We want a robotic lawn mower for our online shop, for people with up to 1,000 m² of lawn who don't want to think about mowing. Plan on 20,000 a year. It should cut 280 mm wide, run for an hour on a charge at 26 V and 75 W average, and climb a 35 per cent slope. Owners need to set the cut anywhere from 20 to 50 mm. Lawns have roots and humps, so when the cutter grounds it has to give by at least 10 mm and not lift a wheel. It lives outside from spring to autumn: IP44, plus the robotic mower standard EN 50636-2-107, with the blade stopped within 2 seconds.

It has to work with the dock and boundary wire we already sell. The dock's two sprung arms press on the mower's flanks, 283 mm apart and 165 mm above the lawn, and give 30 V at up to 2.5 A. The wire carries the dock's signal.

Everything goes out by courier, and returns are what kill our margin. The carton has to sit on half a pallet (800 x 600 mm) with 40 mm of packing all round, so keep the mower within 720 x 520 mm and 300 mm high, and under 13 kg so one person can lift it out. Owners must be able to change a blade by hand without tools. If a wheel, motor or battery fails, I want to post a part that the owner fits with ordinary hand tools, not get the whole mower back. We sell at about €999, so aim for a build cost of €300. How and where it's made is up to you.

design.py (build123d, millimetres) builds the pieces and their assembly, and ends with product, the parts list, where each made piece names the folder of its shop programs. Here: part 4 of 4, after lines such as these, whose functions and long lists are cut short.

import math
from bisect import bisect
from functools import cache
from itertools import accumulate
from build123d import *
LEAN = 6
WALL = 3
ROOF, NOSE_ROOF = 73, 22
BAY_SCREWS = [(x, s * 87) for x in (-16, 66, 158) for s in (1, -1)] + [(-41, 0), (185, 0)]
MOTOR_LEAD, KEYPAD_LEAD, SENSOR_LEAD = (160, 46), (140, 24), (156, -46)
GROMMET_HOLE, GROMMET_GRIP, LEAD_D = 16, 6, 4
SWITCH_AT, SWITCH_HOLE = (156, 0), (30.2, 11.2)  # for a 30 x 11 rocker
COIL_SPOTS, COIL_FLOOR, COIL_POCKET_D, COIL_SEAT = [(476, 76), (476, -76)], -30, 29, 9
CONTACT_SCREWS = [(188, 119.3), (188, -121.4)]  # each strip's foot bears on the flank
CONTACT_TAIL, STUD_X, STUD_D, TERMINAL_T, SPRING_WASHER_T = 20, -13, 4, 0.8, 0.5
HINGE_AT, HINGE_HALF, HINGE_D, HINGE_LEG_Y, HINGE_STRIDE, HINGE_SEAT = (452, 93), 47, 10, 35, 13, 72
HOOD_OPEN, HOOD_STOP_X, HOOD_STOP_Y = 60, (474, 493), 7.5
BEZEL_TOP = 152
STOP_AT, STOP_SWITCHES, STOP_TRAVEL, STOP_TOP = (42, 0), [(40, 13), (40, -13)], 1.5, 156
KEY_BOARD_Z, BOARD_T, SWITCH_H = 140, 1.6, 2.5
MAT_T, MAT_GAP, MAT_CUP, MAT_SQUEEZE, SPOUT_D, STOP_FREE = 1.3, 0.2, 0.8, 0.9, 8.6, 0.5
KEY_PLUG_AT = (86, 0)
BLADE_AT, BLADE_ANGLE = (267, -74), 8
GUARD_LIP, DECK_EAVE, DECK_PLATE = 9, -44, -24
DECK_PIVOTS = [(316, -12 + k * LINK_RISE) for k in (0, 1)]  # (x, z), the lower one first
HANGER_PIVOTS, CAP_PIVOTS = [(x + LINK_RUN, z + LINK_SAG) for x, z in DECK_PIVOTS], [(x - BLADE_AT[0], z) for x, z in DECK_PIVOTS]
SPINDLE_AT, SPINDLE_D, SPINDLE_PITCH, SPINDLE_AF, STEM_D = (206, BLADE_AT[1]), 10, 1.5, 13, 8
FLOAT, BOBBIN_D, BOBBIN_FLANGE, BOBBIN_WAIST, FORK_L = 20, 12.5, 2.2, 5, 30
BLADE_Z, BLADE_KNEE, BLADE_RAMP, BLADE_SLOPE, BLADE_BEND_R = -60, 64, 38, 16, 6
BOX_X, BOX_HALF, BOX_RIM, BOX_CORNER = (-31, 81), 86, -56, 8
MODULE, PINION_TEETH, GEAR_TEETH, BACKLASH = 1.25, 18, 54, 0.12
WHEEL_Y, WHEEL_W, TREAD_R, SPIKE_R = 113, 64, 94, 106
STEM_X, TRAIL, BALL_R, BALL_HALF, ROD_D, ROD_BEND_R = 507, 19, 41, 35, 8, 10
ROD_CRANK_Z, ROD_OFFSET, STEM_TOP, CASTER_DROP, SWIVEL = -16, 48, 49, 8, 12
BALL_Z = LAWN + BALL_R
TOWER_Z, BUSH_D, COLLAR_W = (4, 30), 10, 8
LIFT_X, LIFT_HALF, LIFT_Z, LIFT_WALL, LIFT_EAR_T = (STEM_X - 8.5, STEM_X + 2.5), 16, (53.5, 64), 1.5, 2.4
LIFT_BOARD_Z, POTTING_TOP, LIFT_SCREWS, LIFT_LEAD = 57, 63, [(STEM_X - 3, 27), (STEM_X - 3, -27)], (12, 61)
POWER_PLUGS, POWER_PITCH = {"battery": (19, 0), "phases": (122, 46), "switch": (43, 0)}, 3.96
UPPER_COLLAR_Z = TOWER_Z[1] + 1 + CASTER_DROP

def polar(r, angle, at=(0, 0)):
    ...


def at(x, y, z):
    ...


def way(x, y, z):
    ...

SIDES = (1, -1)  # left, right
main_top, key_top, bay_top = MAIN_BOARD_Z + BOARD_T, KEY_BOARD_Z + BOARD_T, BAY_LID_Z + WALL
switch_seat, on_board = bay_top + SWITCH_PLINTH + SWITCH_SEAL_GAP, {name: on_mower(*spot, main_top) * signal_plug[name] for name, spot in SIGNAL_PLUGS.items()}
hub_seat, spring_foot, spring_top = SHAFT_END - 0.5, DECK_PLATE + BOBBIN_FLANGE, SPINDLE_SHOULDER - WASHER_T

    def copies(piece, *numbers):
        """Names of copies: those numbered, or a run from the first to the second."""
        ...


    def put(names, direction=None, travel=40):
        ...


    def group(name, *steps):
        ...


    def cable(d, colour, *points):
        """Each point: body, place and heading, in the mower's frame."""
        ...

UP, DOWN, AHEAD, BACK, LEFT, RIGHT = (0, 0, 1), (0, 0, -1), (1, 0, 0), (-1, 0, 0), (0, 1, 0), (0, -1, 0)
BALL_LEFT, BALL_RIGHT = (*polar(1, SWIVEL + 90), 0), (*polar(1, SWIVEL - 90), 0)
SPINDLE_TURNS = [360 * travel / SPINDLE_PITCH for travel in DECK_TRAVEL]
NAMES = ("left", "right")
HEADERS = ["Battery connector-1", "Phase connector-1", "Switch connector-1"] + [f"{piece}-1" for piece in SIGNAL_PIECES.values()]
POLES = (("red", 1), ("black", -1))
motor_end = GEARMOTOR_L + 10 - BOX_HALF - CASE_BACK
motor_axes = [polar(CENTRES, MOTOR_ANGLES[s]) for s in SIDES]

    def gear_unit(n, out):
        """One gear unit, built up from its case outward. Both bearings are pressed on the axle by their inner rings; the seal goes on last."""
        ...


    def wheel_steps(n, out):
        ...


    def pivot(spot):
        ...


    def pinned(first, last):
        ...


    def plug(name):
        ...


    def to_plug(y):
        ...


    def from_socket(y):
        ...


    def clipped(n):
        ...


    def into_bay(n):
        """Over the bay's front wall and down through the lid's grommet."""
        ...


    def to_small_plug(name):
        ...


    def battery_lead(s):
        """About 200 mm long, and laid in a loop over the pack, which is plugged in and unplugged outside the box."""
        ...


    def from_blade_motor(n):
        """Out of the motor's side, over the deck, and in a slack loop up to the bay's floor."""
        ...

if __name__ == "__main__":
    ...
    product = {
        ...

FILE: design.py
        "bodies": {
            "frame": ["Chassis-1"],
            **{f"{name} wheel": [f"{piece}-{n}" for piece in ("Axle", "Wheel gear", "Wheel centre", "Wheel driver", "Tread", "Wheel washer", "Wheel screw", "Hub cap")]
               + copies("Tread screw", 3 * n - 2, 3 * n) + copies("Axle bearing inner ring", 2 * n - 1, 2 * n) for n, name in enumerate(NAMES, 1)},
            **{f"{name} pinion": [f"Gearmotor shaft-{n}", f"Pinion-{n}"] for n, name in enumerate(NAMES, 1)},
            "lower link": ["Deck link-1"],
            "upper link": ["Deck link-2"],
            "deck": ["Deck-1", "Blade motor-1", "Motor cap-1"] + copies("Link pin", 3, 4) + copies("Pin clip", 3, 4) + [name for piece in ("Motor washer", "Motor screw", "Cap screw") for name in copies(piece, 1, 4)],
            "blade": ["Blade rotor-1", "Slinger-1", "Blade catch-1", "Blade hub-1", "Hub washer-1", "Hub screw-1", "Blade disc-1", "Blade-1"],
            "spindle": ["Height spindle-1", "Spindle clip-1", "Spindle washer-1", "Stop nut-1"],
            "bobbin": ["Deck bobbin-1", "Deck spring-1"],
            "caster stem": ["Caster rod-1", "Lift magnet-1", "Circlip-1", "Stop sleeve-1"] + [name for piece in ("Stem collar", "Collar screw", "Caster bearing inner ring") for name in copies(piece, 1, 2)],
            "caster ball": copies("Caster half", 1, 2) + copies("Caster bearing outer ring", 1, 2),
            "hood": ["Hood-1"] + copies("Hinge block", 1, 2) + copies("Block screw", 1, 4) + copies("Hood magnet", 1, 2),
            "stop key": ["Stop key-1"],
        },
        "joins": [
            *[[f"{a}-{n}", f"{b}-{n}", how] for n in (1, 2) for a, b, how in (
                ("Pinion", "Gearmotor shaft", "glue"), ("Lip seal", "Gear cover", "press"), ("Hub cap", "Tread", "snap"), ("Caster bearing outer ring", "Caster half", "press"),
                ("Wheel driver", "Wheel centre", "press"), ("Tread", "Wheel centre", "press"), ("Contact stud", "Charging contact", "press"))],
            *[[f"Axle bearing inner ring-{2 * n - k}", f"Axle-{n}", "press"] for n in (1, 2) for k in (0, 1)],
            *[[name, "Chassis-1", "press"] for name in copies("Stem bush", 1, 2) + ["Motor grommet-1"]],
            *[[f"{use} grommet-1", "Bay lid-1", "press"] for use in ("Keypad", "Sensor")],
            ["Stop nut-1", "Height spindle-1", "glue"],  # high-strength thread locker
            ["Lift potting-1", "Lift housing-1", "glue"], ["Lift potting-1", "Lift board-1", "glue"],
            ["Height tool-1", "Chassis-1", "press"],  # its taper is only wedged in by hand, and pulls out for use
            *[[f"Gear cover-{n}", f"Gear case-{n}", "glue"] for n in (1, 2)],  # a bead of neutral-curing silicone, which shuts in the gears' 10 g of lithium grease; the screws hold it
            # The machine screws come with a patch of thread locker.
            *[[f"{screw}-{n}", f"{seat}-{n}", "glue"] for screw, seat in (("Wheel screw", "Axle"), ("Collar screw", "Stem collar")) for n in (1, 2)],
            *[[name, "Blade motor-1", "glue"] for name in copies("Motor screw", 1, 4)], ["Hub screw-1", "Blade rotor-1", "glue"],
            *[[name, f"Gearmotor-{n}", "glue"] for n in (1, 2) for name in copies("Gearmotor screw", 4 * n - 3, 4 * n)],
            *[[f"{use} magnet-{n}", seat, "glue"] for use, seat in (("Hood", "Hood-1"), ("Lid", "Bay lid-1")) for n in (1, 2)],
            *[[name, "Keypad board-1", "solder"] for name in copies("Rain pin", 1, 2)],
            ["Circlip-1", "Caster rod-1", "snap"], ["Stop sleeve-1", "Caster rod-1", "crimp"],
            *[[name, "Main board-1", "solder"] for name in HEADERS],
            # These three headers come on the encoders' boards and the pack's protection board.
            *[[f"Six-pole connector-{1 + n}", f"Gearmotor-{n}", "solder"] for n in (1, 2)], ["Battery connector-2", "Battery-1", "solder"],
            ["Drive plug-1", "Drive box-1", "snap"], ["Drive socket-1", "Chassis-1", "snap"],
            ["Nine-pole connector-2", "Keypad board-1", "solder"],
            ["Caster half-1", "Caster half-2", "weld"], ["Lift magnet-1", "Caster rod-1", "glue"], ["Battery pad-1", "Battery-1", "glue"], ["Breather-1", "Bay lid-1", "glue"],
            ["Blade disc-1", "Blade-1", "weld"], ["Blade disc-1", "Blade catch-1", "snap"], ["Safety switch-1", "Bay lid-1", "snap"],
        ],
        "joints": [
            *[{"name": f"{name} wheel", "type": "hinge", "on": "frame", "moves": f"{name} wheel", "at": at(0, s * WHEEL_Y, 0), "axis": way(*LEFT)} for name, s in zip(NAMES, SIDES)],
            *[{"name": f"{name} pinion", "type": "hinge", "on": "frame", "moves": f"{name} pinion", "at": at(x, s * BOX_HALF, z), "axis": way(*LEFT)} for name, s, (x, z) in zip(NAMES, SIDES, motor_axes)],
            # The nylon ring of its lock nut keeps the height with about 0.8 N m; the deck's weight turns it with 0.006.
            {"name": "cutting height", "type": "screw", "on": "frame", "moves": "spindle", "at": at(*SPINDLE_AT, ROOF), "axis": way(*UP), "pitch": SPINDLE_PITCH, "range": SPINDLE_TURNS, "after": {"deck float": 0},
             "holds_by": ["Spindle nut-1", "Height spindle-1"]},
            # The deck floats by all of FLOAT up to a 43 mm cut; above that the chassis' dome stops it sooner
            {"name": "deck float", "type": "slide", "on": "spindle", "moves": "bobbin", "at": at(*SPINDLE_AT, DECK_PLATE), "axis": way(*UP), "range": [0, FLOAT]},
            {"name": "lower link", "type": "hinge", "on": "frame", "moves": "lower link", "at": pivot(HANGER_PIVOTS[0]), "axis": way(*LEFT)},
            {"name": "deck pivot", "type": "hinge", "on": "lower link", "moves": "deck", "at": pivot(DECK_PIVOTS[0]), "axis": way(*LEFT)},
            {"name": "upper link", "type": "hinge", "on": "frame", "moves": "upper link", "at": pivot(HANGER_PIVOTS[1]), "axis": way(*LEFT)},
            {"name": "blade", "type": "hinge", "on": "deck", "moves": "blade", "at": at(*BLADE_AT, DECK_PLATE), "axis": way(*UP)},
            {"name": "caster", "type": "turn-slide", "on": "frame", "moves": "caster stem", "at": at(STEM_X, 0, NOSE_ROOF), "axis": way(*UP), "range": {"slide": [-CASTER_DROP, 0], "turn": [-180, 180]}, "holds_by": "load"},
            {"name": "caster roll", "type": "hinge", "on": "caster stem", "moves": "caster ball", "at": at(*polar(-TRAIL, SWIVEL, (STEM_X, 0)), BALL_Z), "axis": way(*BALL_LEFT)},
            # Open, the hood falls back by its weight; shut, its magnets hold it with 18 N against 3 N of weight
            {"name": "hood", "type": "hinge", "on": "frame", "moves": "hood", "at": at(HINGE_AT[0], 0, HINGE_AT[1]), "axis": way(*LEFT), "range": [0, HOOD_OPEN], "holds_by": "hand"},
            {"name": "stop", "type": "slide", "on": "frame", "moves": "stop key", "at": at(*STOP_AT, BEZEL_TOP), "axis": way(*DOWN), "range": [0, STOP_TRAVEL]},
        ],
        "loops": [{"between": ["upper link", "deck"], "at": pivot(DECK_PIVOTS[1]), "axis": way(*LEFT)},
                  {"between": ["deck", "bobbin"], "type": "slot", "at": at(*SPINDLE_AT, DECK_PLATE - WALL / 2), "axis": way(*UP), "along": way(*AHEAD)}],
        "couples": [{"follows": f"{name} pinion", "drive": f"{name} wheel", "ratio": -GEAR_TEETH / PINION_TEETH, "between": [f"Pinion-{n}", f"Wheel gear-{n}"]} for n, name in enumerate(NAMES, 1)],
        "rocks": {"axis": [1, 0, 0], "centre": at(0, 0, 0), "range": [0, 90 + LEAN]},
        "rolls": {"along": [0, -1, 0], "wheels": [[f"{name} wheel", f"Tread-{n}"] for n, name in enumerate(NAMES, 1)]},
        "stops": [
            {"joint": "cutting height", "at": SPINDLE_TURNS[0], "between": ["Height spindle-1", "Height scale-1"]},
            {"joint": "cutting height", "at": SPINDLE_TURNS[1], "between": ["Stop nut-1", "Chassis-1"]},
            {"joint": "deck float", "at": 0, "between": ["Deck bobbin-1", "Spindle clip-1"]},
            {"joint": "deck float", "at": FLOAT, "between": ["Deck bobbin-1", "Spindle washer-1"]},
            {"joint": "caster.slide", "at": 0, "between": ["Stem collar-1", "Stem bush-1"]},
            {"joint": "caster.slide", "at": -CASTER_DROP, "between": ["Stem collar-2", "Stem bush-2"]},
            {"joint": "hood", "at": 0, "between": ["Hood-1", "Bay lid-1"]},
            {"joint": "hood", "at": HOOD_OPEN, "between": ["Hood-1", "Chassis-1"]},
            {"joint": "stop", "at": 0, "between": ["Stop key-1", "Keypad surround-1"]},
            {"joint": "stop", "at": STOP_TRAVEL, "between": ["Stop key-1", "Rear cover-1"]},
        ],
        "bends": [["Key mat-1", "Stop key-1"]],
        "springs": [
            {"copy": "Deck spring-1", "from": ["bobbin", at(*SPINDLE_AT, spring_foot)], "to": ["spindle", at(*SPINDLE_AT, spring_top)]},
            {"copy": "Caster spring-1", "from": ["caster stem", at(STEM_X, 0, UPPER_COLLAR_Z + COLLAR_W)], "to": ["frame", at(STEM_X, 0, LIFT_Z[0])]},
            {"copy": "Stop spring-1", "from": ["frame", at(*STOP_AT, key_top + MAT_CUP)], "to": ["stop key", at(*STOP_AT, STOP_TOP - 2)]},
        ],
        "drives": [
            *[{"joint": f"{name} wheel", "by": [f"Gearmotor-{n}", f"Gearmotor shaft-{n}"], "rated": 3.2, "peak": 7, "speed": 240, "brake": False} for n, name in enumerate(NAMES, 1)],
            {"joint": "blade", "by": ["Blade motor-1", "Blade rotor-1"], "rated": 0.6, "peak": 0.9, "speed": 19800, "brake": False},
        ],
        "tools": [{"on": "Blade-1", "at": at(*BLADE_AT, BLADE_Z), "payload_kg": 0}],
        # Rails. +BATT: the 26 V pack, 15 A fuse, through the safety switch. +DRIVE: +BATT through the stop relay, 10 A at full load and 18 A for a second; it is precharged
        # through 100 ohm before the relay closes, and measured, so that a welded contact is found; a diode across the relay takes the braking current back to the pack.
        # +12V: buck from +BATT or the dock, 0.5 A, for the gate drivers, relays and buzzer. +5V: 0.13 A, for Hall sensors, encoders and +3V3. +3V3: 0.08 A, processor,
        # radio, tilt sensor, keypad and wire receiver. Charge: the dock's current-limited 30 V 2.5 A, through a fuse, a diode and a switch that the processor opens for
        # a full, hot or frozen pack, and a comparator by itself at 28.8 V, 3.6 V a cell.
        # Blade motor: three-phase bridge, 13 A peak, by the black 6 mm lead; its Hall sensors and thermistor by the grey one. Each wheel motor: an H-bridge, 2.5 A peak,
        # with its encoder in one six-core lead. These two leads, the pack's pair and its thermistor's wire part at the drive box's connector. No friction brakes: when
        # the stop relay drops, two more relays drop with it and short the wheel motors, which then creep at 0.04 m/s at most on the steepest slope.
        # Stop key: either of its switches, or a broken supply, ground or stop core in the keypad's nine-core lead, clears a latch, which keeps the relays off until the
        # processor sets it again; a second core tells the processor. The lift sensor and the two wire coils have a three-core lead each; a shorted, wet or broken lift
        # lead reads as lifted.
        "cables": [
            *[cable(d, colour, *battery_lead(s)) for d, colour, s in [(3, *pole) for pole in POLES] + [(1.5, "yellow", 0)]],
            cable(5, "black", ("frame", (motor_axes[0][0], -motor_end, motor_axes[0][1]), RIGHT), ("frame", (2, -55, 42), BACK), ("frame", (-11, -34, 41), LEFT), to_plug(-13)),
            cable(5, "black", ("frame", (motor_axes[1][0], motor_end, motor_axes[1][1]), LEFT), ("frame", (28, 56, 6), BACK), ("frame", (-8, 38, 13), (-1, -1, 0.6)),
                  ("frame", (-14, 18, 38), (0, -0.5, 1)), to_plug(13)),
            *[cable(d, colour, from_socket(4 * s), ("frame", (3, 5 * s, main_top + 25), AHEAD), ("frame", (POWER_PLUGS["battery"][0], 6 * s, main_top + 16), DOWN))
              for d, colour, s in [(3, *pole) for pole in POLES] + [(1.5, "yellow", 0)]],
            *[cable(5, "black", from_socket(13 * s), ("frame", (1, 23 * s, main_top + 24), (1, s, 0)), plug(f"{name} wheel")) for name, s in zip(NAMES, SIDES)],
            cable(6, "black", *from_blade_motor(0), ("frame", (140, 44, main_top + 24), BACK), ("frame", (*POWER_PLUGS["phases"], main_top + 16), (-1, 0, -1.5))),
            cable(LEAD_D, "grey", *from_blade_motor(1), ("frame", (132, 58, main_top + 23), BACK), ("frame", (74, 55, main_top + 23), BACK), plug("blade Hall")),
            *[cable(3, "red", ("frame", (SWITCH_AT[0] + 5 * s, SWITCH_AT[1], switch_seat - 26), DOWN), ("frame", (SWITCH_AT[0] - 9 + 3 * s, 8 + 2 * s, ROOF + 8), (-1, 0.6, 0)),
                    ("frame", (134, 10 + 2 * s, main_top + 12), (-0.5, 0, 1)), ("frame", (116, 8 + 2 * s, main_top + 27), BACK), ("frame", (58, 4 * s + 2, main_top + 27), BACK),
                    ("frame", (POWER_PLUGS["switch"][0], 4 * s, main_top + 16), DOWN)) for s in SIDES],
            # The keypad's lead lies in a loop on the bay's lid, so that the rear cover can be lifted and unplugged.
            cable(LEAD_D, "grey", ("frame", (*KEY_PLUG_AT, KEY_BOARD_Z - 10), DOWN), ("frame", (98, -7, bay_top + 3), (1, -0.8, 0)), ("frame", (119, -26, bay_top + 3), AHEAD),
                  ("frame", (130, -10, bay_top + 12), (0, 1, 0.6)), ("frame", (134, 12, bay_top + 18), (0.5, 1, 0)), *[("frame", (*KEYPAD_LEAD, bay_top + dz), DOWN) for dz in (3, -8)],
                  ("frame", (126, 24, main_top + 13), BACK), ("frame", (97, 6, main_top + 22), (-1, -0.7, 0)), plug("keypad")),
            *[cable(2.5, colour, ("frame", (x, y + s * (STUD_X - 15), ROOF + 3.2), (0, -s, 0)), *through, *into_bay(n), *to_small_plug("charge"))
              for n, ((x, y), (colour, s), through) in enumerate(zip(CONTACT_SCREWS, POLES, (
                  [("frame", (214, 40, ROOF + 4), RIGHT), ("frame", (216, -14, ROOF + 8), (0, -1, 0.3))], [("frame", (187, -64, ROOF + 4), LEFT), ("frame", (197, -47, ROOF + 11), (1, 0.4, 1))])))],
            cable(LEAD_D, "blue", ("frame", (*polar(6.3, 180, COIL_SPOTS[0]), COIL_FLOOR + WALL + 26), UP), ("frame", (467, 75, NOSE_ROOF + 6), (-0.5, -0.1, 1)), *clipped(0),
                  ("frame", (310, 28, ROOF + 3), (-1, -0.4, 0)), ("frame", (260, 20, ROOF + 3), BACK), ("frame", (226, -10, ROOF + 6), (-1, -1, 0.2)), *into_bay(2), *to_small_plug("left coil")),
            cable(LEAD_D, "green", ("frame", (LIFT_X[0] - 1, *LIFT_LEAD), BACK), ("frame", (484, 14, 48), (-0.3, 0.1, -1)), ("frame", (468, 15, NOSE_ROOF + 9), BACK),
                  ("frame", (450, 15, NOSE_ROOF + 13), (-1, 0, 0.6)), *clipped(1),
                  ("frame", (262, -17, ROOF + 3), BACK), *into_bay(3), *to_small_plug("lift")),
            cable(LEAD_D, "blue", ("frame", (*polar(6.3, 180, COIL_SPOTS[1]), COIL_FLOOR + WALL + 26), UP), ("frame", (467, -75, NOSE_ROOF + 6), (-0.5, 0.1, 1)), *clipped(2),
                  ("frame", (320, -62, ROOF + 12), BACK), ("frame", (235, -53, ROOF + 12), BACK), *into_bay(4), *to_small_plug("right coil")),
        ],
        "order": [
            put("Chassis-1"), put("Spindle nut-1", UP), put("Height scale-1", UP), put(copies("Scale screw", 1, 2), UP, 70),
            put("Stem bush-1", DOWN), put("Stem bush-2", UP), put(copies("Wire coil", 1, 2), UP, 70), put(copies("Coil screw", 1, 2), UP, 70), put("Motor grommet-1", UP, 50),
            put("Drive socket-1", DOWN, 20),
            group("caster", put("Caster rod-1"), put("Stop sleeve-1", BALL_LEFT, 80),
                  group("ball", put("Caster half-1"), put("Caster half-2", BALL_RIGHT), *[put([f"Caster bearing outer ring-{n}", f"Caster bearing inner ring-{n}"], out, 20) for n, out in ((1, BALL_LEFT), (2, BALL_RIGHT))]),
                  put("@ball", BALL_LEFT, 90), put("Circlip-1", BALL_LEFT, 15), put("Stem collar-1", UP, 60), put("Collar screw-1", BACK, 10)),
            put("@caster", DOWN, 100), group("upper collar", put("Stem collar-2"), put("Collar screw-2", BACK, 10)), put("@upper collar", UP, 30), put("Lift magnet-1", UP, 20),
            put("Caster spring-1", UP, 20), group("lift sensor", put("Lift housing-1"), put("Lift board-1", UP, 15), {"put": ["Lift potting-1"], "in_place": "poured"}),
            put("@lift sensor", UP, 20), put(copies("Lift screw", 1, 2), UP, 20),
            put("Height spindle-1", UP, 130), put("Stop nut-1", DOWN, 110), put("Spindle washer-1", DOWN, 110), put("Deck spring-1", DOWN, 110),
            group("cutting deck", put("Deck-1"), {"put": ["Deck bobbin-1"], "path": [[FORK_L * v for v in way(*BACK)], [40 * v for v in way(*UP)]]},
                  put(["Blade motor-1", "Blade rotor-1"], UP, 60), *[put(copies(f"Motor {piece}", 1, 4), DOWN, 60) for piece in ("washer", "screw")],
                  group("suspension", put("Link hanger-1"), put(copies("Deck link", 1, 2), BACK, 80), *pinned(1, 2), put("Motor cap-1", BACK, 30), *pinned(3, 4)),
                  put("@suspension", UP, 90), put(copies("Cap screw", 1, 4), DOWN, 70),
                  put("Slinger-1", DOWN, 60), put("Blade catch-1", DOWN, 60), put("Blade hub-1", DOWN, 60), put("Hub washer-1", DOWN), put("Hub screw-1", DOWN)),
            put("@cutting deck", DOWN, 140), put(copies("Hanger screw", 1, 4), UP),
            {"put": ["Spindle clip-1"], "path": [[14 * v for v in way(*BACK)], [60 * v for v in way(*DOWN)]]},
            group("drive unit", put("Drive box-1"), put("Drive plug-1", UP, 20), put("Plug seal-1", UP, 20), gear_unit(1, LEFT), put("@gear unit 1", LEFT, 160), put(copies("Gear screw", 1, 4), LEFT),
                  gear_unit(2, RIGHT), put("@gear unit 2", RIGHT, 160), put(copies("Gear screw", 5, 8), RIGHT),
                  group("battery", put("Battery-1"), put("Battery pad-1", UP, 10), put("Battery connector-2", UP, 10)), put("@battery", DOWN, 85),
                  group("drive lid", put("Drive lid-1"), put("Box seal-1", UP, 25)), put("@drive lid", DOWN), put(copies("Lid screw", 1, 4), DOWN)),
            put("@drive unit", DOWN, 150), put(copies("Box screw", 1, 4), DOWN, 130),
            group("main board", put("Main board-1"), put(HEADERS, UP, 10)),
            put("@main board", UP), put(copies("Board screw", 1, 6), UP, 50),
            group("bay lid", put("Bay lid-1"), put(["Bay seal-1", "Breather-1"], DOWN, 15), put("Switch seal-1", UP, 10), put("Safety switch-1", UP, 35), put(["Keypad grommet-1", "Sensor grommet-1"] + copies("Lid magnet", 1, 2), UP, 15)),
            put("@bay lid", UP), put(copies("Bay screw", 1, len(BAY_SCREWS)), UP),
            *[step for n in (1, 2) for step in (group(f"contact {n}", put(f"Charging contact-{n}"), put(f"Contact stud-{n}", DOWN, 15)), put(f"@contact {n}", UP))],
            *[put(copies(piece, 1, 2), UP) for piece in ("Contact screw", "Ring terminal", "Stud washer", "Stud nut")], put("Height tool-1", UP, 110),
            group("rear cover", put("Rear cover-1"), group("keypad board", put("Keypad board-1"), put("Nine-pole connector-2", DOWN, 10), put(copies("Rain pin", 1, 2), UP, 10)),
                  put("@keypad board", UP, 20), put(copies("Keypad screw", 1, 4), UP, 20), put(copies("Pin sleeve", 1, 2), UP, 15),
                  put("Key mat-1", UP, 20), put("Stop spring-1", UP, 20), put("Stop key-1", UP, 20), put("Keypad surround-1", UP), put(copies("Surround screw", 1, 4), DOWN)),
            put("@rear cover", UP, 100), put(copies("Cover screw", 1, 4), DOWN, 180),
            put("Bumper-1", AHEAD, 100), put(copies("Bumper screw", 1, 2), UP, 70),
            group("hood", put("Hood-1"), put(copies("Hood magnet", 1, 2), DOWN, 15), put("Hood hinge-1", DOWN, 90), put(copies("Hinge block", 1, 2), DOWN, 90), put(copies("Block screw", 1, 4), DOWN, 90)),
            put("@hood", UP, 140), put(copies("Hinge screw", 1, 4), DOWN, 180),
            *wheel_steps(1, LEFT), *wheel_steps(2, RIGHT),
            group("blade", put("Blade-1"), put("Blade disc-1", DOWN, 20)), put("@blade", DOWN),
        ],
        "show": [
            {"move": {"blade": -720, "cutting height": 0, "deck float": 0}, "seconds": 0.8},
            {"move": {"rock": 90 + LEAN, "caster.turn": -SWIVEL}, "seconds": 1.2},
            {"move": {"hood": 45, "cutting height": -2400}, "seconds": 1.2},
            {"move": {"hood": 0}, "seconds": 0.8},
            {"move": {"roll": 450, "blade": -2520, "caster roll": 630, "deck float": 12}, "seconds": 1.5, "steady": True},
            {"move": {"roll": 900, "blade": -4320, "caster roll": 1260, "deck float": 0}, "seconds": 1.5, "steady": True},
        ],
        "spec": {"size": [460, None, 630], "grams": 11400, "volts": 26, "watts": 75, "ip": 44, "run_hours": 1},
    }
